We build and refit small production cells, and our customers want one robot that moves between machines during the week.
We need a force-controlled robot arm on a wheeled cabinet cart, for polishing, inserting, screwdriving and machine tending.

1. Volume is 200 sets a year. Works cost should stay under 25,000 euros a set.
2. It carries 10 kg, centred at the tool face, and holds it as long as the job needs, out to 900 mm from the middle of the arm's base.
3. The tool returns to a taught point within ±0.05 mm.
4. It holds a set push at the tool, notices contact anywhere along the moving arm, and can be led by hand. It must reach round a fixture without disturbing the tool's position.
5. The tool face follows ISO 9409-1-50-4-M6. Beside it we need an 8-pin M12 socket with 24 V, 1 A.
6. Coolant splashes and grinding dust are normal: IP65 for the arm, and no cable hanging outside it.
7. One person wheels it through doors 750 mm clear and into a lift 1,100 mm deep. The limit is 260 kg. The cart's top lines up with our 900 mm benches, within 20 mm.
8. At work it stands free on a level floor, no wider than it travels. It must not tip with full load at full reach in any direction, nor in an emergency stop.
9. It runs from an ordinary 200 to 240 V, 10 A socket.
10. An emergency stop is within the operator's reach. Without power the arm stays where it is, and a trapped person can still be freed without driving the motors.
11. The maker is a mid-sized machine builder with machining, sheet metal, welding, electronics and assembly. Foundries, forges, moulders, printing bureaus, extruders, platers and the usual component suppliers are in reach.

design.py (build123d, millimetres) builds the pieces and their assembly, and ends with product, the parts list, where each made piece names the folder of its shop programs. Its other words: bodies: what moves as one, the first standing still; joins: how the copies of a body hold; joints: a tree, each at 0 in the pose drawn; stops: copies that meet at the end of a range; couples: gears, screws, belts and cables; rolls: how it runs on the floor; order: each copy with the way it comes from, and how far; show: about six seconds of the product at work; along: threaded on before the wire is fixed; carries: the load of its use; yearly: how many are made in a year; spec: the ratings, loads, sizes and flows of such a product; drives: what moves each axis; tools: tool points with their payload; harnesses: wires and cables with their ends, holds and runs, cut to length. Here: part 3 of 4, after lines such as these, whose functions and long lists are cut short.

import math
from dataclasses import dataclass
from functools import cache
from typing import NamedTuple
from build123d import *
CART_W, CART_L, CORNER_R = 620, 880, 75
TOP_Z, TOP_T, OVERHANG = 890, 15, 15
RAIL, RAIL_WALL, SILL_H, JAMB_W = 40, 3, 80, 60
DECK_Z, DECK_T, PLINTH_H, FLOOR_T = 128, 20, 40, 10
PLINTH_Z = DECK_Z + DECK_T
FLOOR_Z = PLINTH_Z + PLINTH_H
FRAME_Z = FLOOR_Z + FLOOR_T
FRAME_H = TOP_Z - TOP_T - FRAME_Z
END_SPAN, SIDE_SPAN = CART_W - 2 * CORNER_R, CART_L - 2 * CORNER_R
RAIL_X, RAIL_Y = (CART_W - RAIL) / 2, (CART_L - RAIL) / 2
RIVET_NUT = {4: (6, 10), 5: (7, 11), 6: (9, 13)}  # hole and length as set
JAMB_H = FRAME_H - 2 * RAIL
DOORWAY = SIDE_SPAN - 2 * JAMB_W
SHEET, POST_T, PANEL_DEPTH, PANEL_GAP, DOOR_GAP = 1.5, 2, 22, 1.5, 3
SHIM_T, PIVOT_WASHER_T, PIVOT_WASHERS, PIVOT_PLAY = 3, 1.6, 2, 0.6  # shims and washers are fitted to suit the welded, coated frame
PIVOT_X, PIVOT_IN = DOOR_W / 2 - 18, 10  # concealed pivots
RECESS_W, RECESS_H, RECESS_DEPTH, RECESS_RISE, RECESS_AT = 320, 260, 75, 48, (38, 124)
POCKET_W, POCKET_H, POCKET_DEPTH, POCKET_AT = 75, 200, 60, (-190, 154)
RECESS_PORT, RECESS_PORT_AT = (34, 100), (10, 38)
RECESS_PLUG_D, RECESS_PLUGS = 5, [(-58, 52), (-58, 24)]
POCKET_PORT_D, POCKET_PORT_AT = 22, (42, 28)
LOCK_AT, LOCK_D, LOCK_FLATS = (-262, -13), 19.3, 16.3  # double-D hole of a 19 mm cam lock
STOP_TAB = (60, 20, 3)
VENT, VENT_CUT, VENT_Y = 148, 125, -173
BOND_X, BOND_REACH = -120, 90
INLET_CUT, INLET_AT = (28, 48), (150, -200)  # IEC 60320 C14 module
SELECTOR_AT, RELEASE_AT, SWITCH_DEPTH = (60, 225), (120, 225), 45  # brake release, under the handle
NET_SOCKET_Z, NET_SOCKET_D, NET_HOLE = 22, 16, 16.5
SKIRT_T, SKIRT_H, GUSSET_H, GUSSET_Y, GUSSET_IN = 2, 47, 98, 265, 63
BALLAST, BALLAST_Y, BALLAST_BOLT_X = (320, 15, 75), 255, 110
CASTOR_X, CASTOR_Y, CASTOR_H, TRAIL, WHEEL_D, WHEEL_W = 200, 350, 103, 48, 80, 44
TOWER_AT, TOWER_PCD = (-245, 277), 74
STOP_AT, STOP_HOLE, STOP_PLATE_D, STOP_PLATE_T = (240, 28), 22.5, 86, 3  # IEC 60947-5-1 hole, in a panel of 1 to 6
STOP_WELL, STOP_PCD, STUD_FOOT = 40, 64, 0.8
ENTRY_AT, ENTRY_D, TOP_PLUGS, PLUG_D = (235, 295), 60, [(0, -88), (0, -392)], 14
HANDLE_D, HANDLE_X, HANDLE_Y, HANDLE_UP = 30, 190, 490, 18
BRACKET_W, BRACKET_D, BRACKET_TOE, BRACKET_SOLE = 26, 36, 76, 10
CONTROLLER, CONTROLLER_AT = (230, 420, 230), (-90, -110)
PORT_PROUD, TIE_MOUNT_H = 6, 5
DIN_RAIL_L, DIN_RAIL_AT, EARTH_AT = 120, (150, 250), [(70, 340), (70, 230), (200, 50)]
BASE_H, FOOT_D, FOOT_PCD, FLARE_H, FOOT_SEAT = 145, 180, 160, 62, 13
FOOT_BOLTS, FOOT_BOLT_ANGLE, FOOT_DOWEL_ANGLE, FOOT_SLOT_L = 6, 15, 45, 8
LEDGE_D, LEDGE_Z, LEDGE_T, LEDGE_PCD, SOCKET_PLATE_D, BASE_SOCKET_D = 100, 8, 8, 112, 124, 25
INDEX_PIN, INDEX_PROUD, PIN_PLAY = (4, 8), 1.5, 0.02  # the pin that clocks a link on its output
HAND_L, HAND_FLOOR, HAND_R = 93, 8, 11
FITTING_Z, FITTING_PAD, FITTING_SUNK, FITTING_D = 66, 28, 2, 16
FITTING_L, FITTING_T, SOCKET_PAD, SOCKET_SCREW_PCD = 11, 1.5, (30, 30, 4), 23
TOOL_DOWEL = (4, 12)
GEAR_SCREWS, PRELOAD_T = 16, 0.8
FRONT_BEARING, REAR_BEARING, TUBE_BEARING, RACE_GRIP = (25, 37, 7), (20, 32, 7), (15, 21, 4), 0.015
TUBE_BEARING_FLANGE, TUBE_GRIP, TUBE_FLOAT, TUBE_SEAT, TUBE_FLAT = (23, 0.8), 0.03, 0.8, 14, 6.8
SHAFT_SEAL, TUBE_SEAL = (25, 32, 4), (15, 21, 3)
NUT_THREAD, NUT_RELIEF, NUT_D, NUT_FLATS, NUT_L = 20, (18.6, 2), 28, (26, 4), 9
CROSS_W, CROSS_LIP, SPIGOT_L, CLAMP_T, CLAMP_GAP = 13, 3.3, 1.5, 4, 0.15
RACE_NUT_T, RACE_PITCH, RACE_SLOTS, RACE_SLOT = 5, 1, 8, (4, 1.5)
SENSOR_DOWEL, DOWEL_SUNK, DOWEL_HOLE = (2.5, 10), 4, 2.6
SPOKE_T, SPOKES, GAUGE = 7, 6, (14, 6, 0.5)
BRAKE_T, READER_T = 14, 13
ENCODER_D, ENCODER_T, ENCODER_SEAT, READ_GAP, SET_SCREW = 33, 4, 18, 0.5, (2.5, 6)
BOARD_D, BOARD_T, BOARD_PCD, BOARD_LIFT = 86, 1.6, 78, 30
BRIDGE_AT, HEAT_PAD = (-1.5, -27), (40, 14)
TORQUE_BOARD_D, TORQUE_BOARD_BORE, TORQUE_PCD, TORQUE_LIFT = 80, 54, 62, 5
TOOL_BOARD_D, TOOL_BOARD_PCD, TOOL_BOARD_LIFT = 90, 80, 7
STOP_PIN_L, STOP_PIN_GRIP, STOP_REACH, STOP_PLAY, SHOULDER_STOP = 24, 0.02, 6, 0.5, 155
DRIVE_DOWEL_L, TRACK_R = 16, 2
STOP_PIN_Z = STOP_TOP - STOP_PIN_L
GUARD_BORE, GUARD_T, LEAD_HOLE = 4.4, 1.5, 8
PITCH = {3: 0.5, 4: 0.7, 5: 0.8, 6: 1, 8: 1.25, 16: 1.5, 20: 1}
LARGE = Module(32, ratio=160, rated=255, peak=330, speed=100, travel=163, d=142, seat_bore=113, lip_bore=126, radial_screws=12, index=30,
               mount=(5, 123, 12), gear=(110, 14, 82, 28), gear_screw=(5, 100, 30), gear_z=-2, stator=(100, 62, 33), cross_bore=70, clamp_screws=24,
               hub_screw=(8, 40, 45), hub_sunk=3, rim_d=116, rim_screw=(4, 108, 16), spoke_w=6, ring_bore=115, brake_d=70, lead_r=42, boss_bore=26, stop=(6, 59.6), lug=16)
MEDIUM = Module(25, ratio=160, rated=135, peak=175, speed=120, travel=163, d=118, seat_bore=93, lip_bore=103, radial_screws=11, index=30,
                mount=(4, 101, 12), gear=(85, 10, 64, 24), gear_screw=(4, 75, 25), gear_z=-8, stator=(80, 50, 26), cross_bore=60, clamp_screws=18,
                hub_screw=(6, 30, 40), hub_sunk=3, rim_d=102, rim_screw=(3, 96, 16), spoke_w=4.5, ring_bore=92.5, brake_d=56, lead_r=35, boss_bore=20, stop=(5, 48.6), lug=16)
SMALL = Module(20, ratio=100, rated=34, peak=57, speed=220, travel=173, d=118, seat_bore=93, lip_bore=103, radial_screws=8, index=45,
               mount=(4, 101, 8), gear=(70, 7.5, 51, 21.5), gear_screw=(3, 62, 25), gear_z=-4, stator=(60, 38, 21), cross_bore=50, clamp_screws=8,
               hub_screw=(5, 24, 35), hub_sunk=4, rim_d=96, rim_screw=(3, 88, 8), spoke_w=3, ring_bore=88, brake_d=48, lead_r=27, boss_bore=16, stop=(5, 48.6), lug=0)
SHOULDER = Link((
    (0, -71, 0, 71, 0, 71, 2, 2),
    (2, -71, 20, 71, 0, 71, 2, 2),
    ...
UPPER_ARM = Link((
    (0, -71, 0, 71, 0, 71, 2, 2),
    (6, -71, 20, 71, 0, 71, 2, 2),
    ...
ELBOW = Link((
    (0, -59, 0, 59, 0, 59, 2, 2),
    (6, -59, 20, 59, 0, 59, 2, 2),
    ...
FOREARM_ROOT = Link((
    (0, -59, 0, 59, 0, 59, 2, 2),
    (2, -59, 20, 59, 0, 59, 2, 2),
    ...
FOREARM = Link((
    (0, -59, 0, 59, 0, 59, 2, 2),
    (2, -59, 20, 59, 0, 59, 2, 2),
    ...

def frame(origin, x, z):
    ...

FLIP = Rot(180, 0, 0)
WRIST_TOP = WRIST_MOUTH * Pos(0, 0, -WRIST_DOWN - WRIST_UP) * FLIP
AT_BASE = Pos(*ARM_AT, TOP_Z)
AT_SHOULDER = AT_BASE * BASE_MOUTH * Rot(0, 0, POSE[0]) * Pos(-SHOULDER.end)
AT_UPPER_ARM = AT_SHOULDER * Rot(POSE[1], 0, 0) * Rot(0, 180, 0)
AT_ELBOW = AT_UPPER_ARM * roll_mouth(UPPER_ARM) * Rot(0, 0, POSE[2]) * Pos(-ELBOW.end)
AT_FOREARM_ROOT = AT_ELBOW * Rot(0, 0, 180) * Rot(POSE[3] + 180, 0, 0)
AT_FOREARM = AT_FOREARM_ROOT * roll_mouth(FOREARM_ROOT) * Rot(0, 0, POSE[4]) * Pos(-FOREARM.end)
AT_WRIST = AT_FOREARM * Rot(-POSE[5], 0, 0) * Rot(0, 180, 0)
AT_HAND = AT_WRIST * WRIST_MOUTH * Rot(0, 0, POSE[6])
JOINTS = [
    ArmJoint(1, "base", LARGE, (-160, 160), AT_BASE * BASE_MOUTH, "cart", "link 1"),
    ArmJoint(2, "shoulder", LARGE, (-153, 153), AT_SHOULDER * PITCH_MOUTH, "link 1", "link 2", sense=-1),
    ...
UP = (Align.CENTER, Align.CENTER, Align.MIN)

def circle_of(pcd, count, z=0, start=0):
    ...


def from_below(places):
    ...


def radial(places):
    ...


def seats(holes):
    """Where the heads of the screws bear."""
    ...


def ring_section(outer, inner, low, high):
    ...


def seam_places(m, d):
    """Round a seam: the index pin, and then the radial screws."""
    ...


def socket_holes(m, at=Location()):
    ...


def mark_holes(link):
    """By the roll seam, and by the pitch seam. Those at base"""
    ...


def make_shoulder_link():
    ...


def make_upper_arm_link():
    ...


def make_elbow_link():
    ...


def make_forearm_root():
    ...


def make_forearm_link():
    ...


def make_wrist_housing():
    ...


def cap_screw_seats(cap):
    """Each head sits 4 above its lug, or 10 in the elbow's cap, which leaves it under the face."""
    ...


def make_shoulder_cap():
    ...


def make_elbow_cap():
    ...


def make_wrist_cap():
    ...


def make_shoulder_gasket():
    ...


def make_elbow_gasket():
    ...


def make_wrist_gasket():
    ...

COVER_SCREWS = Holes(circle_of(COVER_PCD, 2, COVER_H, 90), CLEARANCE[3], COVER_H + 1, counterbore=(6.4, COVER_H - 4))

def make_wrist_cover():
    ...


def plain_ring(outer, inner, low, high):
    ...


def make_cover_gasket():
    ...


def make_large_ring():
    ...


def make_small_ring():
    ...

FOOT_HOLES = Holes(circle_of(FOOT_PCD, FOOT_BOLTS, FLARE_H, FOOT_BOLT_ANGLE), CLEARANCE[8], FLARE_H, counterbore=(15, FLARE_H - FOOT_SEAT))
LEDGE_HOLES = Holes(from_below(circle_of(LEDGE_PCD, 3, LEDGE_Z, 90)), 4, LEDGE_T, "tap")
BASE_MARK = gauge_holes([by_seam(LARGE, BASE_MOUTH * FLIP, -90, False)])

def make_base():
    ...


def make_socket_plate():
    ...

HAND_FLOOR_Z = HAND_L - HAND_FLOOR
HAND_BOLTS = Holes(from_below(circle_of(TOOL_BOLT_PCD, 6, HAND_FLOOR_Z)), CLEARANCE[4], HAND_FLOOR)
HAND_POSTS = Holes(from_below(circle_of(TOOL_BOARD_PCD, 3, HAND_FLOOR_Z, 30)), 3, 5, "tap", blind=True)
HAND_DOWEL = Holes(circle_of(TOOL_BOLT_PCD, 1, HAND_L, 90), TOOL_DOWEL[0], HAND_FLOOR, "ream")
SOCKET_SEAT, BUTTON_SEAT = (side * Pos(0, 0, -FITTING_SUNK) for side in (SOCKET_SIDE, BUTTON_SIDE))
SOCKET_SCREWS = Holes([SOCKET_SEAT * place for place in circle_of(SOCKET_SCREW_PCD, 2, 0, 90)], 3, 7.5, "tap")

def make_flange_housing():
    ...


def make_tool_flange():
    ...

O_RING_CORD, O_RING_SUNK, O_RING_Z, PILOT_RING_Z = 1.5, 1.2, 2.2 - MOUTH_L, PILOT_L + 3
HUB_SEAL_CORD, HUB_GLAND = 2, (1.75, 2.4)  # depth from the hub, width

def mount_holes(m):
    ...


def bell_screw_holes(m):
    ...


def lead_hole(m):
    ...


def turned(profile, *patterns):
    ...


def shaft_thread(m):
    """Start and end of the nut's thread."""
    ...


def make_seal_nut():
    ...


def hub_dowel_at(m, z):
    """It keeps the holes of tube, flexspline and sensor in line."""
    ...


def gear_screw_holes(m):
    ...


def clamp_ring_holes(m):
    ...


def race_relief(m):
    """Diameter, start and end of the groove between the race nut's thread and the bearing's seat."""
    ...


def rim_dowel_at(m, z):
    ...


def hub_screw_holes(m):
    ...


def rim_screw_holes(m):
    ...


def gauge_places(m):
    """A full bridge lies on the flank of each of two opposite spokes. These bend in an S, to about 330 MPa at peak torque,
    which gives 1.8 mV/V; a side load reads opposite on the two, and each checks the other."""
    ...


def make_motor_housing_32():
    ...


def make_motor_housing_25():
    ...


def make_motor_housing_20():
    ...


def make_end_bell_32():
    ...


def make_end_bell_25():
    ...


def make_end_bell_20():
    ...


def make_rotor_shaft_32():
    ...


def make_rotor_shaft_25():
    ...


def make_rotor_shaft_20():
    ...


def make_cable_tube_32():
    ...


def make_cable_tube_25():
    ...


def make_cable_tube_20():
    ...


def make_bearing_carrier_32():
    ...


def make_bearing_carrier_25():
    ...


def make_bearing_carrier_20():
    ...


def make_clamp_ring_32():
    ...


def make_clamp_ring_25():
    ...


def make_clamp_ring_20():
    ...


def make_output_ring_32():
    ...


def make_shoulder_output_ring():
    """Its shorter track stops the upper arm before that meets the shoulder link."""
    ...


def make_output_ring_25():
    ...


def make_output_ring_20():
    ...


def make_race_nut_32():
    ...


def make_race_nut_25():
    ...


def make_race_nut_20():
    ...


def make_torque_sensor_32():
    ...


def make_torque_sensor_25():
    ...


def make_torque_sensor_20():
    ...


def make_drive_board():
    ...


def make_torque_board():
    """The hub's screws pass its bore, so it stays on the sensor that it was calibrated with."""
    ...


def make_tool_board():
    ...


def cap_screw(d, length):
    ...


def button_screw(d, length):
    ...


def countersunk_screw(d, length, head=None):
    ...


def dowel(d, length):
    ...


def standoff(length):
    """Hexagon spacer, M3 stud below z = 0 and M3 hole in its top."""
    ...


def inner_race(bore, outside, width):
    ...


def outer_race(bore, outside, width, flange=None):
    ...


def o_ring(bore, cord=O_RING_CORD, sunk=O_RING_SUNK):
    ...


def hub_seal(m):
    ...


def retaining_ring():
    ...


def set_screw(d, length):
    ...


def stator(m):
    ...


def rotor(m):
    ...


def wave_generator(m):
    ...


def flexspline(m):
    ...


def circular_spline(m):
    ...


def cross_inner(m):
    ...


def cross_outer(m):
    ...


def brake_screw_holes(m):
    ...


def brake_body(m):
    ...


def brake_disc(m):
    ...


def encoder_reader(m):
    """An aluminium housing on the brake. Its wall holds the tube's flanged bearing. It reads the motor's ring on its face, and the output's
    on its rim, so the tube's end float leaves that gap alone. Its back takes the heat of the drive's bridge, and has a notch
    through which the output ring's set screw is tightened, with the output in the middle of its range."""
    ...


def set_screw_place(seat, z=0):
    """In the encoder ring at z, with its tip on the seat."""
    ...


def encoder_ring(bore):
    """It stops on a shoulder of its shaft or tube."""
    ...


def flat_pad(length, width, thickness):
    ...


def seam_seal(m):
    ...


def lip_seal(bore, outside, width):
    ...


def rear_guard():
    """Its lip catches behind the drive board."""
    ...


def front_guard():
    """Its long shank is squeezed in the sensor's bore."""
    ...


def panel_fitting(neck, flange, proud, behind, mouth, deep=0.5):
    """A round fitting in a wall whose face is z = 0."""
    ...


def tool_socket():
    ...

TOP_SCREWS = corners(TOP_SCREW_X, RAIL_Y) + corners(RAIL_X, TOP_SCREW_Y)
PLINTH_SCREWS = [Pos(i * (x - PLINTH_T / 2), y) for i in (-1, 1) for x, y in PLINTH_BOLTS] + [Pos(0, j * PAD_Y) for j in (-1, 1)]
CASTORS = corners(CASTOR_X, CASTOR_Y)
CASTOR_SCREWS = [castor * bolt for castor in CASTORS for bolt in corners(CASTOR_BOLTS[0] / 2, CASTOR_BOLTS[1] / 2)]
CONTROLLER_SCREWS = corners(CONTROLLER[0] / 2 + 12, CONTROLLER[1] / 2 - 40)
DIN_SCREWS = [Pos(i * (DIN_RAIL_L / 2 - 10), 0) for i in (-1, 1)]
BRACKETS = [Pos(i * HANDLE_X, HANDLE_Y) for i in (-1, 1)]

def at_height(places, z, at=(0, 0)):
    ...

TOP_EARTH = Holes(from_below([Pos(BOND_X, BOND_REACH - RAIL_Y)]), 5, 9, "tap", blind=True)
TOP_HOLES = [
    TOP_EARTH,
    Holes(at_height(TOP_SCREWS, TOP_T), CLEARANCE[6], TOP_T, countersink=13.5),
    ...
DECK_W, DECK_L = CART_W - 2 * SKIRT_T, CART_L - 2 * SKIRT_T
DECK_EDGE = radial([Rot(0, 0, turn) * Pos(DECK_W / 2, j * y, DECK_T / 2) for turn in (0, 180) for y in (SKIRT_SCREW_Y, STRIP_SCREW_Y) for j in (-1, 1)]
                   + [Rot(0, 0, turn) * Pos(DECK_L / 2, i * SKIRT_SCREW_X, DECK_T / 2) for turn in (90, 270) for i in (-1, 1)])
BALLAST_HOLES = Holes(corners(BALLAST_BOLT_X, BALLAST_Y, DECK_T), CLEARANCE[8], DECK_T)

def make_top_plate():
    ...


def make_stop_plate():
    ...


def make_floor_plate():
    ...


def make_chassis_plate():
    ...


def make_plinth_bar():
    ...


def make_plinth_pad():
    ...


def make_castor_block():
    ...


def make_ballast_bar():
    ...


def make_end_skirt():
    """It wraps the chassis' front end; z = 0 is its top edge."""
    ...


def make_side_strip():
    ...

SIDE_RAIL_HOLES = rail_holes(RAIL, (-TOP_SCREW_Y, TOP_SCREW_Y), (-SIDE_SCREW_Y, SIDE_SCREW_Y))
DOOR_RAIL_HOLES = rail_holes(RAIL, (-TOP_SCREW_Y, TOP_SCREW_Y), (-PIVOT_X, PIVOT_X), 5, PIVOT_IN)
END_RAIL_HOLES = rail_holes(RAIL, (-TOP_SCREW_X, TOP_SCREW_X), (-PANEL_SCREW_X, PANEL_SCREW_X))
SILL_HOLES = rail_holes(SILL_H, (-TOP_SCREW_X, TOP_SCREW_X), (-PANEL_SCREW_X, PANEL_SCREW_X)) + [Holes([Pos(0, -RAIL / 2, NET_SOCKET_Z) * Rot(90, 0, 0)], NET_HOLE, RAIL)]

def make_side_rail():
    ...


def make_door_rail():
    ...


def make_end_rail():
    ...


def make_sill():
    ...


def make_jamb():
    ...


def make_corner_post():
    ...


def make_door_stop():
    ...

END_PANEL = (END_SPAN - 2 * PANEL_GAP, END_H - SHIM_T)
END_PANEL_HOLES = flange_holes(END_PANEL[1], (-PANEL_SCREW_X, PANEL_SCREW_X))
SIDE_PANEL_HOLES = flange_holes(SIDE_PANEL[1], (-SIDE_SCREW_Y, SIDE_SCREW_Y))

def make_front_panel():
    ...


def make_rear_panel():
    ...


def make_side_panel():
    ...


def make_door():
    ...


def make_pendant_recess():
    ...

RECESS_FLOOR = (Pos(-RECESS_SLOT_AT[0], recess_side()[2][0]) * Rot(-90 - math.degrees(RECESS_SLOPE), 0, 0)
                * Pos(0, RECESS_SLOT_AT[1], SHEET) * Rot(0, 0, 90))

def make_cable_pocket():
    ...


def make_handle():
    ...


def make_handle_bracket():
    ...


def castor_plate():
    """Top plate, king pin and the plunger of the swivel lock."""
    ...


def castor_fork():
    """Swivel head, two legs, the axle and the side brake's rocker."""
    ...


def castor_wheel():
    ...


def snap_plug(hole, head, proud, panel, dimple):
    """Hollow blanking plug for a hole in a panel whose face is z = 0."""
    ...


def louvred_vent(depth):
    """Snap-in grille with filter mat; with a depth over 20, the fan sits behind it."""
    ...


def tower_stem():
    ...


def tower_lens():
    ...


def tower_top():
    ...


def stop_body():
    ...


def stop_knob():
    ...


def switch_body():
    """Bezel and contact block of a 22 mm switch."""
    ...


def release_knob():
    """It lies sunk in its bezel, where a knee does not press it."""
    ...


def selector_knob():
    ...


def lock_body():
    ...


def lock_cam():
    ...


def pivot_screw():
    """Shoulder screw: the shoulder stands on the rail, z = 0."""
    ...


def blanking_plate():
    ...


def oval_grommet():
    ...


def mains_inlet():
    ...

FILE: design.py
CONTROLLER_BACK = frame((0, CONTROLLER[1] / 2, 0), (-1, 0, 0), (0, 1, 0))
CONTROLLER_SIDE = frame((CONTROLLER[0] / 2, 0, 0), (0, 1, 0), (1, 0, 0))
PORTS = {  # the controller's sockets: place, width, height
    "arm": (CONTROLLER_BACK * Pos(-80, 180), 30, 30),
    "mains": (CONTROLLER_SIDE * Pos(170, 45), 31, 24),
    "fan": (CONTROLLER_SIDE * Pos(-160, 185), 10, 12),
    "network": (CONTROLLER_SIDE * Pos(-120, 45), 17, 15),
    "stop": (Pos(-60, 138, CONTROLLER[2]), 18, 12),
    "tower": (Pos(-60, 185, CONTROLLER[2]), 18, 12),
    "release": (Pos(0, 185, CONTROLLER[2]), 26, 12),
}


def controller():
    with BuildPart() as part:
        Box(*CONTROLLER, align=UP)
        fillet(part.edges().filter_by(Axis.Y).group_by(Axis.Z)[-1], 8)
        with BuildSketch():
            Rectangle(CONTROLLER[0] + 44, CONTROLLER[1] - 50)
            with Locations(*CONTROLLER_SCREWS):
                Circle(3.5, mode=Mode.SUBTRACT)
        extrude(amount=3)
        with BuildSketch(Plane.XZ.offset(CONTROLLER[1] / 2)):
            with Locations((0, CONTROLLER[2] / 2)):
                with GridLocations(0, 14, 1, 10):
                    Rectangle(160, 6)
        extrude(amount=-3, mode=Mode.SUBTRACT)
        for place, *size in PORTS.values():
            with Locations(place):
                Box(*size, PORT_PROUD, align=UP)
    return part.part


def tie_mount():
    """Its cable runs along x."""
    with BuildPart() as part:
        Box(20, 20, 1.5, align=UP)
        Box(9, 6, TIE_MOUNT_H, align=UP)
        with Locations((0, 0, 1.5)):
            Box(5, 6, 2, align=UP, mode=Mode.SUBTRACT)
    return part.part


def din_rail():
    """Top-hat rail to IEC 60715, 35 x 7.5."""
    with BuildPart() as part:
        with BuildSketch(Plane.YZ):
            Polygon((0, 0), (13.5, 0), (13.5, 6.5), (17.5, 6.5), (17.5, 7.5), (12.5, 7.5), (12.5, 1), (0, 1), align=None)
            mirror(about=Plane.YZ)
        extrude(amount=DIN_RAIL_L / 2, both=True)
        with Locations(*DIN_SCREWS):
            Hole(2.75)
    return part.part


def breaker():
    with BuildPart() as part:
        with BuildSketch(Plane.YZ):
            Polygon((0, 7.5), (17.6, 7.5), (17.6, 6.45), (16.9, 6.45), (16.9, 3), (42, 3), (42, 52), (22.5, 52), (22.5, 76), (0, 76), align=None)
            mirror(about=Plane.YZ)
        extrude(amount=18, both=True)
        with Locations((0, 6, 76)):
            Box(32, 8, 8, align=UP)
    return part.part


def hex_nut(d, across, z, height):
    with BuildPart() as part:
        with BuildSketch(Plane.XY.offset(z)):
            RegularPolygon(across / 2, 6, major_radius=False)
            Circle(d / 2, mode=Mode.SUBTRACT)
        extrude(amount=height)
    return part.part


def rivet_nut(d):
    """As set: its head is flush with z = 0, and its fold lies behind the tube's wall."""
    (body, length), fold = RIVET_NUT[d], -RAIL_WALL - 1.5
    return turned([(d + 0.4, 0), (body + 1, 0), (body, -0.5), (body, -RAIL_WALL), (body + 2.4, -RAIL_WALL, 0.4), (body + 2.4, fold, 0.4), (body, fold),
                   (body, -length), (d, -length), (d, fold), (d + 0.4, fold)])


def weld_stud(length):
    return turned([(0, 0), (6.5, 0), (6.5, STUD_FOOT), (5, STUD_FOOT), (5, length, 0.5), (0, length)])


def flange_nut():
    with BuildPart() as part:
        add(hex_nut(5, 8, 0, 5))
        revolve(ring_section(11.8, 5, 0, 1), Axis.Z)
    return part.part


def earth_stud():
    return turned([(0, -8), (5, -8), (5, 0), (10, 0), (10, 6), (5, 6), (5, 15), (0, 15)])


# ---------------------------------------------------------------- places in a joint module

class Fitted(NamedTuple):
    on: str  # "fixed", "rotor" or "output"
    places: object = lambda m: [Location()]
    sized: bool = True  # False where all modules share the piece


def at_z(z):
    return [Pos(0, 0, z)]


def drive_board_place(m):
    return Pos(0, 0, m.board_z) * FLIP


def torque_board_place(m):
    return Pos(0, 0, m.front_z + TORQUE_LIFT)


MODULE_PARTS = {
    "Motor housing": Fitted("fixed"),
    "End bell": Fitted("fixed"),
    "Bearing carrier": Fitted("fixed"),
    "Clamp ring": Fitted("fixed"),
    "Stator": Fitted("fixed"),
    "Circular spline": Fitted("fixed"),
    "Cross bearing inner": Fitted("fixed"),
    "Brake": Fitted("fixed"),
    "Encoder reader": Fitted("fixed"),
    "Seam seal": Fitted("fixed"),
    "Flange O-ring": Fitted("fixed", lambda m: at_z(O_RING_Z)),
    "Mount screw": Fitted("fixed", lambda m: seats(mount_holes(m))),
    "Gear screw": Fitted("fixed", lambda m: seats(gear_screw_holes(m))),
    "Stop pin": Fitted("fixed", lambda m: [] if m.lug else [Pos(m.stop_r, 0, STOP_PIN_Z)]),
    "Drive dowel": Fitted("fixed", lambda m: [Pos(m.stop_r, 0, STOP_PIN_Z)] if m.lug else []),
    "Hub seal": Fitted("fixed", lambda m: at_z(m.nose_z - HUB_GLAND[1] + HUB_SEAL_CORD / 2)),
    "Rotor shaft": Fitted("rotor"),
    "Rotor": Fitted("rotor"),
    "Wave generator": Fitted("rotor"),
    "Brake disc": Fitted("rotor"),
    "Cable tube": Fitted("output"),
    "Output ring": Fitted("output"),
    "Race nut": Fitted("output"),
    "Torque sensor": Fitted("output"),
    "Flexspline": Fitted("output"),
    "Cross bearing outer": Fitted("output"),
    "Pilot O-ring": Fitted("output", lambda m: at_z(PILOT_RING_Z)),
    "Hub screw": Fitted("output", lambda m: seats(hub_screw_holes(m))),
    "Rim screw": Fitted("output", lambda m: seats(rim_screw_holes(m))),
    "Front bearing outer": Fitted("fixed", lambda m: at_z(m.front_bearing_z), False),
    "Front bearing inner": Fitted("rotor", lambda m: at_z(m.front_bearing_z), False),
    "Rear bearing outer": Fitted("fixed", lambda m: at_z(m.rear_bearing_z), False),
    "Rear bearing inner": Fitted("rotor", lambda m: at_z(m.rear_bearing_z), False),
    "Shaft seal": Fitted("fixed", lambda m: at_z(m.gear_z - 4.5), False),
    "Preload spring": Fitted("fixed", lambda m: at_z(m.rear_bearing_z - PRELOAD_T), False),
    "Retaining ring": Fitted("fixed", lambda m: at_z(m.snap_z), False),
    "Seal nut": Fitted("rotor", lambda m: at_z(m.nut_z), False),
    "Tube seal": Fitted("rotor", lambda m: at_z(m.nut_z + NUT_L - TUBE_SEAL[2]), False),
    "Tube bearing outer": Fitted("fixed", lambda m: at_z(m.tube_bearing_z), False),
    "Tube bearing inner": Fitted("output", lambda m: at_z(m.tube_bearing_z), False),
    "Motor encoder ring": Fitted("rotor", lambda m: at_z(m.shaft_z), False),
    "Motor ring screw": Fitted("rotor", lambda m: set_screw_place(ENCODER_SEAT - 0.01, m.shaft_z), False),
    "Output encoder ring": Fitted("output", lambda m: at_z(m.tube_z), False),
    "Output ring screw": Fitted("output", lambda m: set_screw_place(2 * TUBE_FLAT, m.tube_z), False),
    "Heat pad": Fitted("fixed", lambda m: [drive_board_place(m) * Pos(BRIDGE_AT) * FLIP], False),
    "Lead bush": Fitted("fixed", lambda m: lead_hole(m).places, False),
    "Bell screw": Fitted("fixed", lambda m: seats(bell_screw_holes(m)), False),
    "Brake screw": Fitted("fixed", lambda m: seats(brake_screw_holes(m)), False),
    "Clamp screw": Fitted("fixed", lambda m: at_height(seats(clamp_ring_holes(m)), -0.04), False),
    "Drive standoff": Fitted("fixed", lambda m: from_below(circle_of(BOARD_PCD, 3, m.bell_z, 15)), False),
    "Drive board": Fitted("fixed", lambda m: [drive_board_place(m)], False),
    "Drive board screw": Fitted("fixed", lambda m: from_below(circle_of(BOARD_PCD, 3, m.board_z - BOARD_T, 15)), False),
    "Rear guard": Fitted("fixed", lambda m: from_below(at_z(m.board_z - BOARD_T)), False),
    "Front guard": Fitted("output", lambda m: at_z(m.hub_z), False),
    "Hub dowel": Fitted("output", lambda m: hub_dowel_at(m, m.cup_z - 3 - DOWEL_SUNK), False),
    "Rim dowel": Fitted("output", lambda m: rim_dowel_at(m, m.web_z - DOWEL_SUNK), False),
    "Strain gauge": Fitted("output", gauge_places, False),
    "Index pin": Fitted("output", lambda m: seam_places(m, m.pilot_d + 2 * (INDEX_PROUD - INDEX_PIN[1]))[:1], False),
    "Torque standoff": Fitted("output", lambda m: circle_of(TORQUE_PCD, 2, m.front_z, 60), False),
    "Torque board": Fitted("output", lambda m: [torque_board_place(m)], False),
    "Torque board screw": Fitted("output", lambda m: circle_of(TORQUE_PCD, 2, m.front_z + TORQUE_LIFT + BOARD_T, 60), False),
    "Radial screw": Fitted("output", lambda m: [place * Pos(0, 0, -0.05) for place in socket_holes(m).places], False),
}


def fitted(name, piece, module=None):
    """The copies of a piece in all joints, or in those of one size."""
    part = MODULE_PARTS[name]
    return [(j.output if part.on == "output" else j.fixed) * place * piece
            for j in JOINTS if module in (None, j.module) for place in part.places(j.module)]


def copies(piece, places, on=Location()):
    return [on * place * piece for place in places]


# ---------------------------------------------------------------- places on the cart

FRONT, RIGHT, REAR, LEFT = (Rot(0, 0, 90 * k) * Pos(0, -(RAIL_Y, RAIL_X)[k % 2], FRAME_Z) for k in range(4))
ON_TOP = Pos(0, 0, FRAME_H) * Rot(0, 180, 0)
RAILS = [(RIGHT, DOOR_RAIL_HOLES), (RIGHT * ON_TOP, DOOR_RAIL_HOLES), (LEFT, SIDE_RAIL_HOLES), (LEFT * ON_TOP, SIDE_RAIL_HOLES),
         (FRONT * ON_TOP, END_RAIL_HOLES), (REAR * ON_TOP, END_RAIL_HOLES), (FRONT, SILL_HOLES), (REAR, SILL_HOLES)]
RIVET_NUTS = {d: [(k, at * place) for k, (at, patterns) in enumerate(RAILS) for holes in patterns if holes.d == hole for place in holes.places]
              for d, (hole, _) in RIVET_NUT.items()}  # by thread: number of the rail, and place
JAMBS = [wall * Pos(i * DOORWAY / 2, 0, FRAME_H / 2) * Rot(0, 90 * i, 0) for wall in (RIGHT, LEFT) for i in (-1, 1)]
POSTS = [Pos(i * END_SPAN / 2, j * SIDE_SPAN / 2, FRAME_Z) * Rot(0, 0, turn) for i, j, turn in ((1, -1, 270), (1, 1, 0), (-1, 1, 90), (-1, -1, 180))]
AT_FRONT_PANEL, AT_REAR_PANEL = (wall * Pos(0, -RAIL / 2, SILL_H + END_PANEL[1] / 2) * Rot(90, 0, 0) for wall in (FRONT, REAR))
AT_DOOR, AT_SIDE_PANEL = (wall * Pos(0, -RAIL / 2, (FRAME_H - gap) / 2) * Rot(90, 0, 0) for wall, gap in ((RIGHT, PIVOT_PLAY), (LEFT, SHIM_T)))
AT_RECESS = AT_DOOR * Pos(*RECESS_AT, -SHEET - RECESS_DEPTH) * Rot(0, 180, 0)
AT_POCKET = AT_DOOR * Pos(*POCKET_AT, -SHEET - POCKET_DEPTH) * Rot(0, 180, 0)
AT_RECESS_PORT, *AT_RECESS_PLUGS = (AT_RECESS * Pos(-RECESS_W / 2, y, -z) * Rot(0, 90, 0) for y, z in (RECESS_PORT_AT, *RECESS_PLUGS))
AT_POCKET_PORT = AT_POCKET * Pos(-POCKET_W / 2, POCKET_PORT_AT[0], -POCKET_PORT_AT[1]) * Rot(0, 90, 0)
AT_SELECTOR, AT_RELEASE = (AT_REAR_PANEL * Pos(at) for at in (SELECTOR_AT, RELEASE_AT))
AT_LOCK = AT_DOOR * Pos(*LOCK_AT)
PIVOTS = [AT_DOOR * Pos(PIVOT_X, (j * JAMB_H + PIVOT_PLAY) / 2, -PIVOT_IN) * Rot(90 * j, 0, 0) for j in (-1, 1)]
AT_CONTROLLER = Pos(*CONTROLLER_AT, FRAME_Z)
AT_DIN_RAIL = Pos(*DIN_RAIL_AT, FRAME_Z)
AT_TOWER, AT_STOP = Pos(*TOWER_AT, TOP_Z), Pos(*STOP_AT, TOP_Z)
AT_COVER = AT_WRIST * WRIST_TOP
AT_TOOL_BOARD = AT_HAND * Pos(0, 0, HAND_FLOOR_Z - TOOL_BOARD_LIFT) * FLIP

AT_BASE_SOCKET = AT_BASE * Pos(0, 0, LEDGE_Z - POST_T) * FLIP
CAPPED = [(SHOULDER, AT_SHOULDER), (FOREARM_ROOT, AT_FOREARM_ROOT), (FOREARM, AT_FOREARM)]
MARKED = [(BASE_MARK, AT_BASE), *[(mark_holes(link), at) for link, at in (CAPPED[0], (UPPER_ARM, AT_UPPER_ARM), (ELBOW, AT_ELBOW), *CAPPED[1:])]]
MARKS = [at * place * Pos(0, 0, -1.5) for holes, at in MARKED for place in holes.places]
SKIRT_SCREWS = [Pos(0, 0, DECK_Z) * place * Pos(0, 0, SKIRT_T) for place in DECK_EDGE]
PANEL_SCREWS = [at * place for at, holes in ((AT_FRONT_PANEL, END_PANEL_HOLES), (AT_REAR_PANEL, END_PANEL_HOLES), (AT_SIDE_PANEL, SIDE_PANEL_HOLES))
                for place in holes.places]
PANEL_SHIMS = [place * Pos(0, 0, -SHEET - SHIM_T) for k, place in enumerate(PANEL_SCREWS) if k % 4 > 1]
TIE_MOUNTS = ([frame((x, STOP_AT[1], TOP_Z - TOP_T), (-1, 0, 0), (0, 0, -1)) for x in (110, -170)]
              + [frame((SHEET - CART_W / 2, y, z), (0, 0, -1), (1, 0, 0)) for y, z in ((STOP_AT[1], 760), (STOP_AT[1], 590), (250, 760), (160, 590))]
              + [frame((0, RAIL_Y - RAIL / 2, FRAME_Z + SILL_H / 2), (1, 0, 0), (0, -1, 0))]
              + [frame((CONTROLLER_AT[0], CART_L / 2 - SHEET, z), (0, 0, -1), (0, -1, 0)) for z in (690, 570)])
HANDLE_SCREWS = [Pos(i * (HANDLE_X + BRACKET_W / 2), HANDLE_Y, TOP_Z + HANDLE_UP) * Rot(0, 90 * i, 0) for i in (-1, 1)]


def on_rail(wall, x, z):
    return wall * Pos(x, RAIL / 2, z) * Rot(-90, 0, 0)


def on_panel(wall, x, z):
    return on_rail(wall, x, z) * Pos(0, 0, SHEET - RAIL)


EARTH_STUDS = [Pos(*at, FRAME_Z) for at in EARTH_AT] + at_height(TOP_EARTH.places, TOP_Z - TOP_T)
BOND_STUDS = [  # the ends of each earth bond, then the frame's own
    ("Front panel-1", on_panel(FRONT, BOND_X, SILL_H + BOND_REACH)), ("Sill-1", on_rail(FRONT, BOND_X, SILL_H - RAIL / 2)),
    ("Rear panel-1", on_panel(REAR, BOND_X, SILL_H + BOND_REACH)), ("Sill-2", on_rail(REAR, BOND_X, SILL_H - RAIL / 2)),
    ("Side panel-1", on_panel(LEFT, 30 - PIVOT_X, RAIL + BOND_REACH)), ("Side rail-1", on_rail(LEFT, 30 - PIVOT_X, RAIL / 2)),
    ("Door-1", on_panel(RIGHT, PIVOT_X - 30, RAIL + 1.5 * BOND_REACH)), ("Door rail-1", on_rail(RIGHT, PIVOT_X - 50, RAIL / 2)),
    ("End rail-1", on_rail(FRONT, BOND_X, FRAME_H - RAIL / 2)),
    ("Door rail-1", on_rail(RIGHT, -BOND_X, RAIL / 2)),
]
EARTH_FACES = [place * Pos(0, 0, STUD_FOOT) for _, place in BOND_STUDS] + [place * Pos(0, 0, 6) for place in EARTH_STUDS]

if __name__ == "__main__":
    assembly = Compound(children=[
        Pos(0, 0, DECK_Z) * make_chassis_plate(),  # Chassis plate-1
        *copies(make_ballast_bar(), [Pos(0, j * BALLAST_Y, DECK_Z) for j in (-1, 1)]),  # Ballast bar
        *copies(cap_screw(8, 35), at_height(BALLAST_HOLES.places, DECK_Z)),  # Ballast screw
        *copies(make_castor_block(), at_height(CASTORS, CASTOR_H)),  # Castor block
        *copies(castor_plate(), CASTORS),  # Castor plate
        *copies(castor_fork(), CASTORS),  # Castor fork
        *copies(castor_wheel(), radial(at_height(CASTORS, WHEEL_D / 2, (0, -TRAIL)))),  # Castor wheel
        *copies(cap_screw(8, 45), from_below(at_height(CASTOR_SCREWS, CASTOR_H - 4))),  # Castor screw
        *copies(make_end_skirt(), circle_of(0, 2, PLINTH_Z)),  # End skirt
        *copies(make_side_strip(), [place * Rot(0, 90, 90) for place in circle_of(DECK_W, 2, DECK_Z + DECK_T / 2)]),  # Side strip
        *copies(button_screw(4, 10), SKIRT_SCREWS),  # Skirt screw
        *copies(make_plinth_bar(), circle_of(0, 2, PLINTH_Z)),  # Plinth bar
        *copies(make_plinth_pad(), at_height(PLINTH_SCREWS[-2:], PLINTH_Z)),  # Plinth pad
        Pos(0, 0, FLOOR_Z) * make_floor_plate(),  # Floor plate-1
        *copies(cap_screw(6, 65), at_height(PLINTH_SCREWS, FRAME_Z)),  # Plinth screw
        *copies(cap_screw(6, 25), from_below(at_height(TOP_SCREWS, FLOOR_Z))),  # Floor screw
        *copies(make_corner_post(), POSTS),  # Corner post
        *copies(make_door_rail(), [RIGHT, RIGHT * ON_TOP]),  # Door rail
        *copies(make_side_rail(), [LEFT, LEFT * ON_TOP]),  # Side rail
        *copies(make_end_rail(), [FRONT * ON_TOP, REAR * ON_TOP]),  # End rail
        *copies(make_sill(), [FRONT, REAR]),  # Sill
        *copies(make_jamb(), JAMBS),  # Jamb
        *copies(rivet_nut(4), [place for _, place in RIVET_NUTS[4]]),  # Rivet nut M4
        *copies(rivet_nut(5), [place for _, place in RIVET_NUTS[5]]),  # Rivet nut M5
        *copies(rivet_nut(6), [place for _, place in RIVET_NUTS[6]]),  # Rivet nut M6
        AT_DOOR * Pos((STOP_TAB[1] - DOORWAY) / 2, LOCK_AT[1], -PANEL_DEPTH - STOP_TAB[2]) * Rot(0, 0, 90) * make_door_stop(),  # Door stop-1
        AT_FRONT_PANEL * make_front_panel(),  # Front panel-1
        AT_REAR_PANEL * make_rear_panel(),  # Rear panel-1
        AT_SIDE_PANEL * make_side_panel(),  # Side panel-1
        *copies(button_screw(4, 16), PANEL_SCREWS),  # Panel screw
        *copies(plain_ring(12, 4.3, 0, SHIM_T), PANEL_SHIMS),  # Panel shim
        AT_FRONT_PANEL * Pos(0, VENT_Y) * louvred_vent(60),  # Filter fan-1
        AT_REAR_PANEL * Pos(0, VENT_Y) * louvred_vent(20),  # Outlet filter-1
        AT_REAR_PANEL * Pos(*INLET_AT) * mains_inlet(),  # Mains inlet-1
        AT_SELECTOR * switch_body(),  # Axis selector-1
        AT_SELECTOR * selector_knob(),  # Selector knob-1
        AT_RELEASE * switch_body(),  # Release switch-1
        AT_RELEASE * release_knob(),  # Release knob-1
        *copies(plain_ring(30, 22, -6, 0), [at * Pos(0, 0, -SHEET) for at in (AT_SELECTOR, AT_RELEASE)]),  # Switch nut
        FRONT * SILL_HOLES[-1].places[0] * panel_fitting(NET_SOCKET_D, 20, 14, RAIL + 6, 12, 1),  # Network socket-1
        FRONT * SILL_HOLES[-1].places[0] * hex_nut(NET_SOCKET_D, 19, -RAIL - 3.5, 3.5),  # Network nut-1
        REAR * SILL_HOLES[-1].places[0] * snap_plug(NET_HOLE, 20, 2, RAIL_WALL, 12),  # Sill plug-1
        AT_DOOR * make_door(),  # Door-1
        AT_RECESS * make_pendant_recess(),  # Pendant recess-1
        AT_POCKET * make_cable_pocket(),  # Cable pocket-1
        AT_RECESS_PORT * blanking_plate(),  # Blanking plate-1
        *copies(snap_plug(RECESS_PLUG_D, RECESS_PLUG_D + 4, 1.5, SHEET, 3), AT_RECESS_PLUGS),  # Recess plug
        AT_RECESS * RECESS_FLOOR * oval_grommet(),  # Oval grommet-1
        AT_POCKET_PORT * snap_plug(POCKET_PORT_D, POCKET_PORT_D + 4, 1, SHEET, 14),  # Round grommet-1
        AT_LOCK * lock_body(),  # Lock body-1
        AT_LOCK * lock_cam(),  # Lock cam-1
        *copies(pivot_screw(), PIVOTS),  # Pivot screw
        *copies(plain_ring(12, 6.4, 0, PIVOT_WASHER_T), [pivot * Pos(0, 0, k * PIVOT_WASHER_T) for k in range(PIVOT_WASHERS) for pivot in PIVOTS]),  # Pivot washer
        AT_CONTROLLER * controller(),  # Controller-1
        *copies(cap_screw(6, 12), at_height(CONTROLLER_SCREWS, 3), AT_CONTROLLER),  # Controller screw
        AT_DIN_RAIL * din_rail(),  # Terminal rail-1
        *copies(button_screw(5, 10), at_height(DIN_SCREWS, 1), AT_DIN_RAIL),  # Rail screw
        AT_DIN_RAIL * breaker(),  # Breaker-1
        *copies(earth_stud(), EARTH_STUDS),  # Earth stud
        *copies(weld_stud(10), [place for _, place in BOND_STUDS]),  # Bond stud
        *copies(plain_ring(10, 5.3, 0, 0.6), [place * Pos(0, 0, 1) for place in EARTH_FACES]),  # Toothed washer
        *copies(hex_nut(5, 8, 0, 4.7), [place * Pos(0, 0, 1.6) for place in EARTH_FACES]),  # Earth nut
        *copies(tie_mount(), TIE_MOUNTS),  # Tie mount
        Pos(0, 0, TOP_Z - TOP_T) * make_top_plate(),  # Top plate-1
        *copies(countersunk_screw(6, 30), at_height(TOP_SCREWS, TOP_Z - 0.03)),  # Top screw
        Pos(*ENTRY_AT, TOP_Z) * snap_plug(ENTRY_D, ENTRY_D + 10, 2, TOP_T, 30),  # Cable entry cap-1
        *copies(snap_plug(PLUG_D, PLUG_D + 4, 1.2, TOP_T, 8), [Pos(*at, TOP_Z) for at in TOP_PLUGS]),  # Top plug
        AT_TOWER * tower_stem(),  # Tower stem-1
        AT_TOWER * tower_lens(),  # Tower lens-1
        AT_TOWER * tower_top(),  # Tower top-1
        *copies(cap_screw(5, 20), circle_of(TOWER_PCD, 4, 9, 45), AT_TOWER),  # Tower screw
        AT_STOP * make_stop_plate(),  # Stop plate-1
        *copies(weld_stud(25), from_below(circle_of(STOP_PCD, 2, 0, 90)), AT_STOP),  # Stop stud
        *copies(flange_nut(), from_below(circle_of(STOP_PCD, 2, -TOP_T, 90)), AT_STOP),  # Flange nut
        AT_STOP * Pos(0, 0, STOP_PLATE_T) * stop_body(),  # Stop switch-1
        AT_STOP * Pos(0, 0, STOP_PLATE_T) * stop_knob(),  # Stop knob-1
        AT_STOP * plain_ring(30, 22, -6, 0),  # Stop nut-1
        *copies(make_handle_bracket(), at_height(BRACKETS, TOP_Z)),  # Handle bracket
        *copies(countersunk_screw(6, 25), at_height(TOP_HOLES[-1].places, TOP_Z - TOP_T + BRACKET_SOLE - 0.03)),  # Bracket screw
        Pos(0, HANDLE_Y, TOP_Z + HANDLE_UP) * Rot(0, 90, 0) * make_handle(),  # Handle-1
        *copies(button_screw(8, 40), HANDLE_SCREWS),  # Handle screw

        AT_BASE * make_base(),  # Base-1
        *copies(cap_screw(8, 25), seats(FOOT_HOLES), AT_BASE),  # Base screw
        *copies(dowel(6, 16), circle_of(FOOT_PCD, 2, -9, FOOT_DOWEL_ANGLE), AT_BASE),  # Base dowel
        AT_BASE * Pos(0, 0, LEDGE_Z - POST_T) * make_socket_plate(),  # Socket plate-1
        *copies(button_screw(4, 10), at_height(LEDGE_HOLES.places, -POST_T), AT_BASE),  # Socket plate screw
        AT_BASE_SOCKET * panel_fitting(BASE_SOCKET_D, 29, 18, 14, 20, 1),  # Base socket-1
        AT_BASE_SOCKET * plain_ring(32, BASE_SOCKET_D, -POST_T - 4, -POST_T),  # Base socket nut-1
        AT_SHOULDER * make_shoulder_link(),  # Shoulder link-1
        AT_UPPER_ARM * make_upper_arm_link(),  # Upper arm link-1
        AT_ELBOW * make_elbow_link(),  # Elbow link-1
        AT_FOREARM_ROOT * make_forearm_root(),  # Forearm root-1
        AT_FOREARM * make_forearm_link(),  # Forearm link-1
        AT_WRIST * make_wrist_housing(),  # Wrist housing-1
        AT_HAND * make_flange_housing(),  # Flange housing-1
        AT_HAND * Pos(0, 0, HAND_L) * make_tool_flange(),  # Tool flange-1
        *copies(cap_screw(4, 12), HAND_BOLTS.places, AT_HAND),  # Tool flange screw
        *copies(standoff(TOOL_BOARD_LIFT), HAND_POSTS.places, AT_HAND),  # Tool standoff
        AT_TOOL_BOARD * make_tool_board(),  # Tool board-1
        *copies(cap_screw(3, 5), at_height(HAND_POSTS.places, -TOOL_BOARD_LIFT - BOARD_T), AT_HAND),  # Tool board screw
        AT_HAND * HAND_DOWEL.places[0] * Pos(0, 0, -HAND_FLOOR) * dowel(*TOOL_DOWEL),  # Tool flange dowel-1
        AT_HAND * SOCKET_SEAT * tool_socket(),  # Tool socket-1
        *copies(button_screw(3, 8), [place * Pos(0, 0, FITTING_T) for place in SOCKET_SCREWS.places], AT_HAND),  # Tool socket screw
        AT_HAND * BUTTON_SEAT * panel_fitting(FITTING_D, FITTING_PAD - 1, FITTING_T, FITTING_L, 16),  # Guide button-1
        AT_SHOULDER * make_shoulder_gasket(),  # Shoulder gasket-1
        AT_SHOULDER * make_shoulder_cap(),  # Shoulder cap-1
        AT_FOREARM_ROOT * make_elbow_gasket(),  # Elbow gasket-1
        AT_FOREARM_ROOT * make_elbow_cap(),  # Elbow cap-1
        AT_FOREARM * make_wrist_gasket(),  # Wrist gasket-1
        AT_FOREARM * make_wrist_cap(),  # Wrist cap-1
        AT_COVER * make_cover_gasket(),  # Cover gasket-1
        AT_COVER * make_wrist_cover(),  # Wrist cover-1
        *copies(cap_screw(3, 10), [at * seat for link, at in CAPPED[::2] for seat in cap_screw_seats(link.cap)] + [AT_COVER * seat for seat in seats(COVER_SCREWS)]),  # Cap screw
        *copies(cap_screw(3, 16), cap_screw_seats(FOREARM_ROOT.cap), AT_FOREARM_ROOT),  # Elbow cap screw
        *copies(make_large_ring(), [j.output for j in JOINTS[:2]]),  # Large ring
        *copies(make_small_ring(), [j.output for j in JOINTS[2:]]),  # Small ring
        *copies(set_screw(6, 5), MARKS),  # Gauge plug

        *fitted("Motor housing", make_motor_housing_32(), LARGE),  # Motor housing 32
        *fitted("End bell", make_end_bell_32(), LARGE),  # End bell 32
        *fitted("Rotor shaft", make_rotor_shaft_32(), LARGE),  # Rotor shaft 32
        *fitted("Cable tube", make_cable_tube_32(), LARGE),  # Cable tube 32
        *fitted("Bearing carrier", make_bearing_carrier_32(), LARGE),  # Bearing carrier 32
        *fitted("Clamp ring", make_clamp_ring_32(), LARGE),  # Clamp ring 32
        JOINTS[0].output * make_output_ring_32(),  # Output ring 32-1
        JOINTS[1].output * make_shoulder_output_ring(),  # Shoulder output ring-1
        *fitted("Race nut", make_race_nut_32(), LARGE),  # Race nut 32
        *fitted("Torque sensor", make_torque_sensor_32(), LARGE),  # Torque sensor 32
        *fitted("Stator", stator(LARGE), LARGE),  # Stator 32
        *fitted("Rotor", rotor(LARGE), LARGE),  # Rotor 32
        *fitted("Wave generator", wave_generator(LARGE), LARGE),  # Wave generator 32
        *fitted("Flexspline", flexspline(LARGE), LARGE),  # Flexspline 32
        *fitted("Circular spline", circular_spline(LARGE), LARGE),  # Circular spline 32
        *fitted("Cross bearing inner", cross_inner(LARGE), LARGE),  # Cross bearing inner 32
        *fitted("Cross bearing outer", cross_outer(LARGE), LARGE),  # Cross bearing outer 32
        *fitted("Brake", brake_body(LARGE), LARGE),  # Brake 32
        *fitted("Brake disc", brake_disc(LARGE), LARGE),  # Brake disc 32
        *fitted("Encoder reader", encoder_reader(LARGE), LARGE),  # Encoder reader 32
        *fitted("Seam seal", seam_seal(LARGE), LARGE),  # Seam seal 32
        *fitted("Flange O-ring", o_ring(LARGE.mouth_d), LARGE),  # Flange O-ring 32
        *fitted("Pilot O-ring", o_ring(LARGE.lip_bore), LARGE),  # Pilot O-ring 32
        *fitted("Hub seal", hub_seal(LARGE), LARGE),  # Hub seal 32
        *fitted("Drive dowel", dowel(LARGE.stop_d, DRIVE_DOWEL_L), LARGE),  # Drive dowel 32
        *fitted("Mount screw", cap_screw(LARGE.mount[0], 12), LARGE),  # Mount screw 32
        *fitted("Gear screw", cap_screw(LARGE.gear_screw[0], LARGE.gear_screw[2]), LARGE),  # Gear screw 32
        *fitted("Hub screw", cap_screw(LARGE.hub_screw[0], LARGE.hub_screw[2]), LARGE),  # Hub screw 32
        *fitted("Rim screw", cap_screw(LARGE.rim_screw[0], LARGE.rim_screw_l), LARGE),  # Rim screw 32

        *fitted("Motor housing", make_motor_housing_25(), MEDIUM),  # Motor housing 25
        *fitted("End bell", make_end_bell_25(), MEDIUM),  # End bell 25
        *fitted("Rotor shaft", make_rotor_shaft_25(), MEDIUM),  # Rotor shaft 25
        *fitted("Cable tube", make_cable_tube_25(), MEDIUM),  # Cable tube 25
        *fitted("Bearing carrier", make_bearing_carrier_25(), MEDIUM),  # Bearing carrier 25
        *fitted("Clamp ring", make_clamp_ring_25(), MEDIUM),  # Clamp ring 25
        *fitted("Output ring", make_output_ring_25(), MEDIUM),  # Output ring 25
        *fitted("Race nut", make_race_nut_25(), MEDIUM),  # Race nut 25
        *fitted("Torque sensor", make_torque_sensor_25(), MEDIUM),  # Torque sensor 25
        *fitted("Stator", stator(MEDIUM), MEDIUM),  # Stator 25
        *fitted("Rotor", rotor(MEDIUM), MEDIUM),  # Rotor 25
        *fitted("Wave generator", wave_generator(MEDIUM), MEDIUM),  # Wave generator 25
        *fitted("Flexspline", flexspline(MEDIUM), MEDIUM),  # Flexspline 25
        *fitted("Circular spline", circular_spline(MEDIUM), MEDIUM),  # Circular spline 25
        *fitted("Cross bearing inner", cross_inner(MEDIUM), MEDIUM),  # Cross bearing inner 25
        *fitted("Cross bearing outer", cross_outer(MEDIUM), MEDIUM),  # Cross bearing outer 25
        *fitted("Brake", brake_body(MEDIUM), MEDIUM),  # Brake 25
        *fitted("Brake disc", brake_disc(MEDIUM), MEDIUM),  # Brake disc 25
        *fitted("Encoder reader", encoder_reader(MEDIUM), MEDIUM),  # Encoder reader 25
        *fitted("Seam seal", seam_seal(MEDIUM), MEDIUM),  # Seam seal 25
        *fitted("Flange O-ring", o_ring(MEDIUM.mouth_d), MEDIUM),  # Flange O-ring 25
        *fitted("Pilot O-ring", o_ring(MEDIUM.lip_bore), MEDIUM),  # Pilot O-ring 25
        *fitted("Hub seal", hub_seal(MEDIUM), MEDIUM),  # Hub seal 25
        *fitted("Drive dowel", dowel(MEDIUM.stop_d, DRIVE_DOWEL_L), MEDIUM),  # Drive dowel 25
        *fitted("Mount screw", cap_screw(MEDIUM.mount[0], 12), MEDIUM),  # Mount screw 25
        *fitted("Gear screw", cap_screw(MEDIUM.gear_screw[0], MEDIUM.gear_screw[2]), MEDIUM),  # Gear screw 25
        *fitted("Hub screw", cap_screw(MEDIUM.hub_screw[0], MEDIUM.hub_screw[2]), MEDIUM),  # Hub screw 25
        *fitted("Rim screw", cap_screw(MEDIUM.rim_screw[0], MEDIUM.rim_screw_l), MEDIUM),  # Rim screw 25

        *fitted("Motor housing", make_motor_housing_20(), SMALL),  # Motor housing 20
        *fitted("End bell", make_end_bell_20(), SMALL),  # End bell 20
        *fitted("Rotor shaft", make_rotor_shaft_20(), SMALL),  # Rotor shaft 20
        *fitted("Cable tube", make_cable_tube_20(), SMALL),  # Cable tube 20
        *fitted("Bearing carrier", make_bearing_carrier_20(), SMALL),  # Bearing carrier 20
        *fitted("Clamp ring", make_clamp_ring_20(), SMALL),  # Clamp ring 20
        *fitted("Output ring", make_output_ring_20(), SMALL),  # Output ring 20
        *fitted("Race nut", make_race_nut_20(), SMALL),  # Race nut 20
        *fitted("Torque sensor", make_torque_sensor_20(), SMALL),  # Torque sensor 20
        *fitted("Stator", stator(SMALL), SMALL),  # Stator 20
        *fitted("Rotor", rotor(SMALL), SMALL),  # Rotor 20
        *fitted("Wave generator", wave_generator(SMALL), SMALL),  # Wave generator 20
        *fitted("Flexspline", flexspline(SMALL), SMALL),  # Flexspline 20
        *fitted("Circular spline", circular_spline(SMALL), SMALL),  # Circular spline 20
        *fitted("Cross bearing inner", cross_inner(SMALL), SMALL),  # Cross bearing inner 20
        *fitted("Cross bearing outer", cross_outer(SMALL), SMALL),  # Cross bearing outer 20
        *fitted("Brake", brake_body(SMALL), SMALL),  # Brake 20
        *fitted("Brake disc", brake_disc(SMALL), SMALL),  # Brake disc 20
        *fitted("Encoder reader", encoder_reader(SMALL), SMALL),  # Encoder reader 20
        *fitted("Seam seal", seam_seal(SMALL), SMALL),  # Seam seal 20
        *fitted("Flange O-ring", o_ring(SMALL.mouth_d), SMALL),  # Flange O-ring 20
        *fitted("Pilot O-ring", o_ring(SMALL.lip_bore), SMALL),  # Pilot O-ring 20
        *fitted("Hub seal", hub_seal(SMALL), SMALL),  # Hub seal 20
        *fitted("Stop pin", dowel(SMALL.stop_d, STOP_PIN_L), SMALL),  # Stop pin 20
        *fitted("Mount screw", cap_screw(SMALL.mount[0], 12), SMALL),  # Mount screw 20
        *fitted("Gear screw", cap_screw(SMALL.gear_screw[0], SMALL.gear_screw[2]), SMALL),  # Gear screw 20
        *fitted("Hub screw", cap_screw(SMALL.hub_screw[0], SMALL.hub_screw[2]), SMALL),  # Hub screw 20
        *fitted("Rim screw", cap_screw(SMALL.rim_screw[0], SMALL.rim_screw_l), SMALL),  # Rim screw 20

        *fitted("Front bearing outer", outer_race(*FRONT_BEARING)),  # Front bearing outer
        *fitted("Front bearing inner", inner_race(*FRONT_BEARING)),  # Front bearing inner
        *fitted("Rear bearing outer", outer_race(*REAR_BEARING)),  # Rear bearing outer
        *fitted("Rear bearing inner", inner_race(*REAR_BEARING)),  # Rear bearing inner
        *fitted("Tube bearing outer", outer_race(*TUBE_BEARING, TUBE_BEARING_FLANGE)),  # Tube bearing outer
        *fitted("Tube bearing inner", inner_race(*TUBE_BEARING)),  # Tube bearing inner
        *fitted("Retaining ring", retaining_ring()),  # Retaining ring
        *fitted("Shaft seal", lip_seal(*SHAFT_SEAL)),  # Shaft seal
        *fitted("Seal nut", make_seal_nut()),  # Seal nut
        *fitted("Tube seal", lip_seal(*TUBE_SEAL)),  # Tube seal
        *fitted("Preload spring", plain_ring(31.6, 26.5, 0, PRELOAD_T)),  # Preload spring
        *fitted("Motor encoder ring", encoder_ring(ENCODER_SEAT)),  # Motor encoder ring
        *fitted("Output encoder ring", encoder_ring(TUBE_SEAT)),  # Output encoder ring
        *fitted("Motor ring screw", set_screw(*SET_SCREW)),  # Motor ring screw
        *fitted("Output ring screw", set_screw(*SET_SCREW)),  # Output ring screw
        *fitted("Heat pad", flat_pad(*HEAT_PAD, BOARD_LIFT - BRAKE_T - READER_T)),  # Heat pad
        *fitted("Lead bush", plain_ring(LEAD_HOLE + 0.25, LEAD_HOLE - 1, -5, 0)),  # Lead bush
        *fitted("Bell screw", cap_screw(3, 10)),  # Bell screw
        *fitted("Brake screw", cap_screw(3, 25)),  # Brake screw
        *fitted("Clamp screw", countersunk_screw(3, 12)),  # Clamp screw
        *fitted("Drive standoff", standoff(BOARD_LIFT)),  # Drive standoff
        *fitted("Drive board", make_drive_board()),  # Drive board
        *fitted("Drive board screw", cap_screw(3, 5)),  # Drive board screw
        *fitted("Rear guard", rear_guard()),  # Rear guard
        *fitted("Front guard", front_guard()),  # Front guard
        *fitted("Hub dowel", dowel(*SENSOR_DOWEL)),  # Hub dowel
        *fitted("Rim dowel", dowel(*SENSOR_DOWEL)),  # Rim dowel
        *fitted("Strain gauge", flat_pad(*GAUGE)),  # Strain gauge
        *fitted("Index pin", dowel(*INDEX_PIN)),  # Index pin
        *fitted("Torque standoff", standoff(TORQUE_LIFT)),  # Torque standoff
        *fitted("Torque board", make_torque_board()),  # Torque board
        *fitted("Torque board screw", cap_screw(3, 5)),  # Torque board screw
        *fitted("Radial screw", countersunk_screw(4, 12, head=7.5)),  # Radial screw
    ])


# ---------------------------------------------------------------- bill of pieces

LINK_PAINT, CAP_PAINT, CART_PAINT, CYAN = "#77839a paint", "#dfe5f7 paint", "#e2e8f0 paint", "#38c3cf rubber"
AL_6061, AL_7075, S235, DC01 = "aluminium 6061-T6", "aluminium 7075-T6", "mild steel S235", "steel DC01"


def made(material, finish, *names, **more):
    return {name: {"folder": name.lower().replace(" ", "_"), "material": material, "finish": finish, **more} for name in names}

def unit(name, material, finish, grams, *threads):
    return {"bought": name, "material": material, "finish": finish, "grams": grams, **({"threads": list(threads)} if threads else {})}


def thread(d, pitch, start, end, male=True):
    return {"male": male, "d": d, "pitch": pitch, "from": [0, 0, start], "to": [0, 0, end]}


def race_thread(m, male):
    return thread(m.race_thread, RACE_PITCH, m.cup_z, m.cross_z if male else race_relief(m)[1], male)


def standoff_unit(length):
    return unit(f"hexagon standoff M3 x {length}, male-female", "brass", "brass", round(0.17 * length, 1),
                thread(3, 0.5, 0, -4), thread(3, 0.5, length, length - min(6, length - 0.8), male=False))


def encoder_ring_unit(name, bore, grams):
    hole = {"male": False, "d": SET_SCREW[0], "pitch": 0.45, "from": [-ENCODER_D / 2, 0, ENCODER_T / 2], "to": [-bore / 2, 0, ENCODER_T / 2]}
    return unit(f"{name}, on a set-screw hub {ENCODER_D} x {bore}", "steel", "blackened steel", grams, hole)


def module_pieces(m, motor_torque, brake_torque, grams):
    """motor_torque: rated, peak. grams: stator, rotor, wave generator, flexspline, circular spline, crossed roller bearing, brake, reader."""
    motor = f"frameless brushless motor {m.stator_d} x {m.core_l} mm with thermistor, 48 V, {motor_torque[0]} Nm rated, {motor_torque[1]} Nm peak"
    gear = f"strain wave gear set, high-torque cup type, size {m.size}, {m.ratio}:1"
    bearing = f"crossed roller bearing CRBH{m.cross_bore}13 UU, {m.cross_bore} x {m.cross_d} x {CROSS_W}"
    brake = f"spring-applied brake {m.brake_d} mm, 48 V, {brake_torque} Nm"
    pieces = {
        "Stator": unit(motor, "steel", "copper", grams[0]),
        "Rotor": unit(motor, "steel", "blackened steel", grams[1]),
        "Wave generator": unit(gear, "steel", "steel", grams[2]),
        "Flexspline": unit(gear, "steel", "steel", grams[3]),
        "Circular spline": unit(gear, "steel", "blackened steel", grams[4]),
        "Cross bearing inner": unit(bearing, "steel", "steel", round(0.45 * grams[5])),
        "Cross bearing outer": unit(bearing, "steel", "steel", round(0.55 * grams[5])),
        "Brake": unit(brake, "steel", "zinc steel", round(0.95 * grams[6])),
        "Brake disc": unit(brake, "steel", "blackened steel", round(0.05 * grams[6])),
        "Encoder reader": unit(f"double magnetic encoder reader in an aluminium housing {m.brake_d} mm, SPI, 3.3 V", "aluminium", "aluminium", grams[7]),
        "Seam seal": unit(f"low-friction lip seal {m.pilot_d} x {m.mouth_d} x 4", "rubber FKM", "black rubber", 5),
        "Flange O-ring": unit(f"O-ring {m.mouth_d - 3} x {O_RING_CORD}", "rubber NBR", "black rubber", 1),
        "Pilot O-ring": unit(f"O-ring {m.lip_bore - 3} x {O_RING_CORD}", "rubber NBR", "black rubber", 1),
        "Hub seal": unit(f"O-ring {m.hub_d} x {HUB_SEAL_CORD}", "rubber FKM", "black rubber", 1),
        **({"Drive dowel": {"bought": f"ISO2338 {m.stop_d}x{DRIVE_DOWEL_L}"}} if m.lug else
           {"Stop pin": unit(f"hardened dowel pin ISO 8734 {m.stop_d} m6 x {STOP_PIN_L}", "bearing steel 100Cr6", "steel", round(0.15 * m.stop_d ** 2))}),
        "Mount screw": {"bought": f"ISO4762 M{m.mount[0]}x12"},
        "Gear screw": {"bought": f"ISO4762 M{m.gear_screw[0]}x{m.gear_screw[2]}"},
        "Hub screw": {"bought": f"ISO4762 M{m.hub_screw[0]}x{m.hub_screw[2]}"},
        "Rim screw": {"bought": f"ISO4762 M{m.rim_screw[0]}x{m.rim_screw_l}"},
    }

    def sized(*names):
        return [f"{name} {m.size}" for name in names]

    return {**dict(zip(sized(*pieces), pieces.values())),
            **made(AL_6061, "aluminium", *sized("End bell")),
            **made(AL_7075, "aluminium", *sized("Motor housing", "Cable tube", "Bearing carrier")),
            **made(AL_7075, "aluminium", *sized("Output ring"), threads=[race_thread(m, male=False)]),
            **made("alloy steel 42CrMo4", "blackened steel", *sized("Clamp ring")),
            **made("alloy steel 42CrMo4", "blackened steel", *sized("Race nut"), threads=[race_thread(m, male=True)]),
            **made("alloy steel 42CrMo4", "steel", *sized("Rotor shaft"), threads=[thread(NUT_THREAD, PITCH[NUT_THREAD], *shaft_thread(m))]),
            **made("stainless steel 420", "stainless steel", *sized("Torque sensor"))}


CASTOR = "swivel castor 80 mm with side brake and swivel lock, 250 kg"
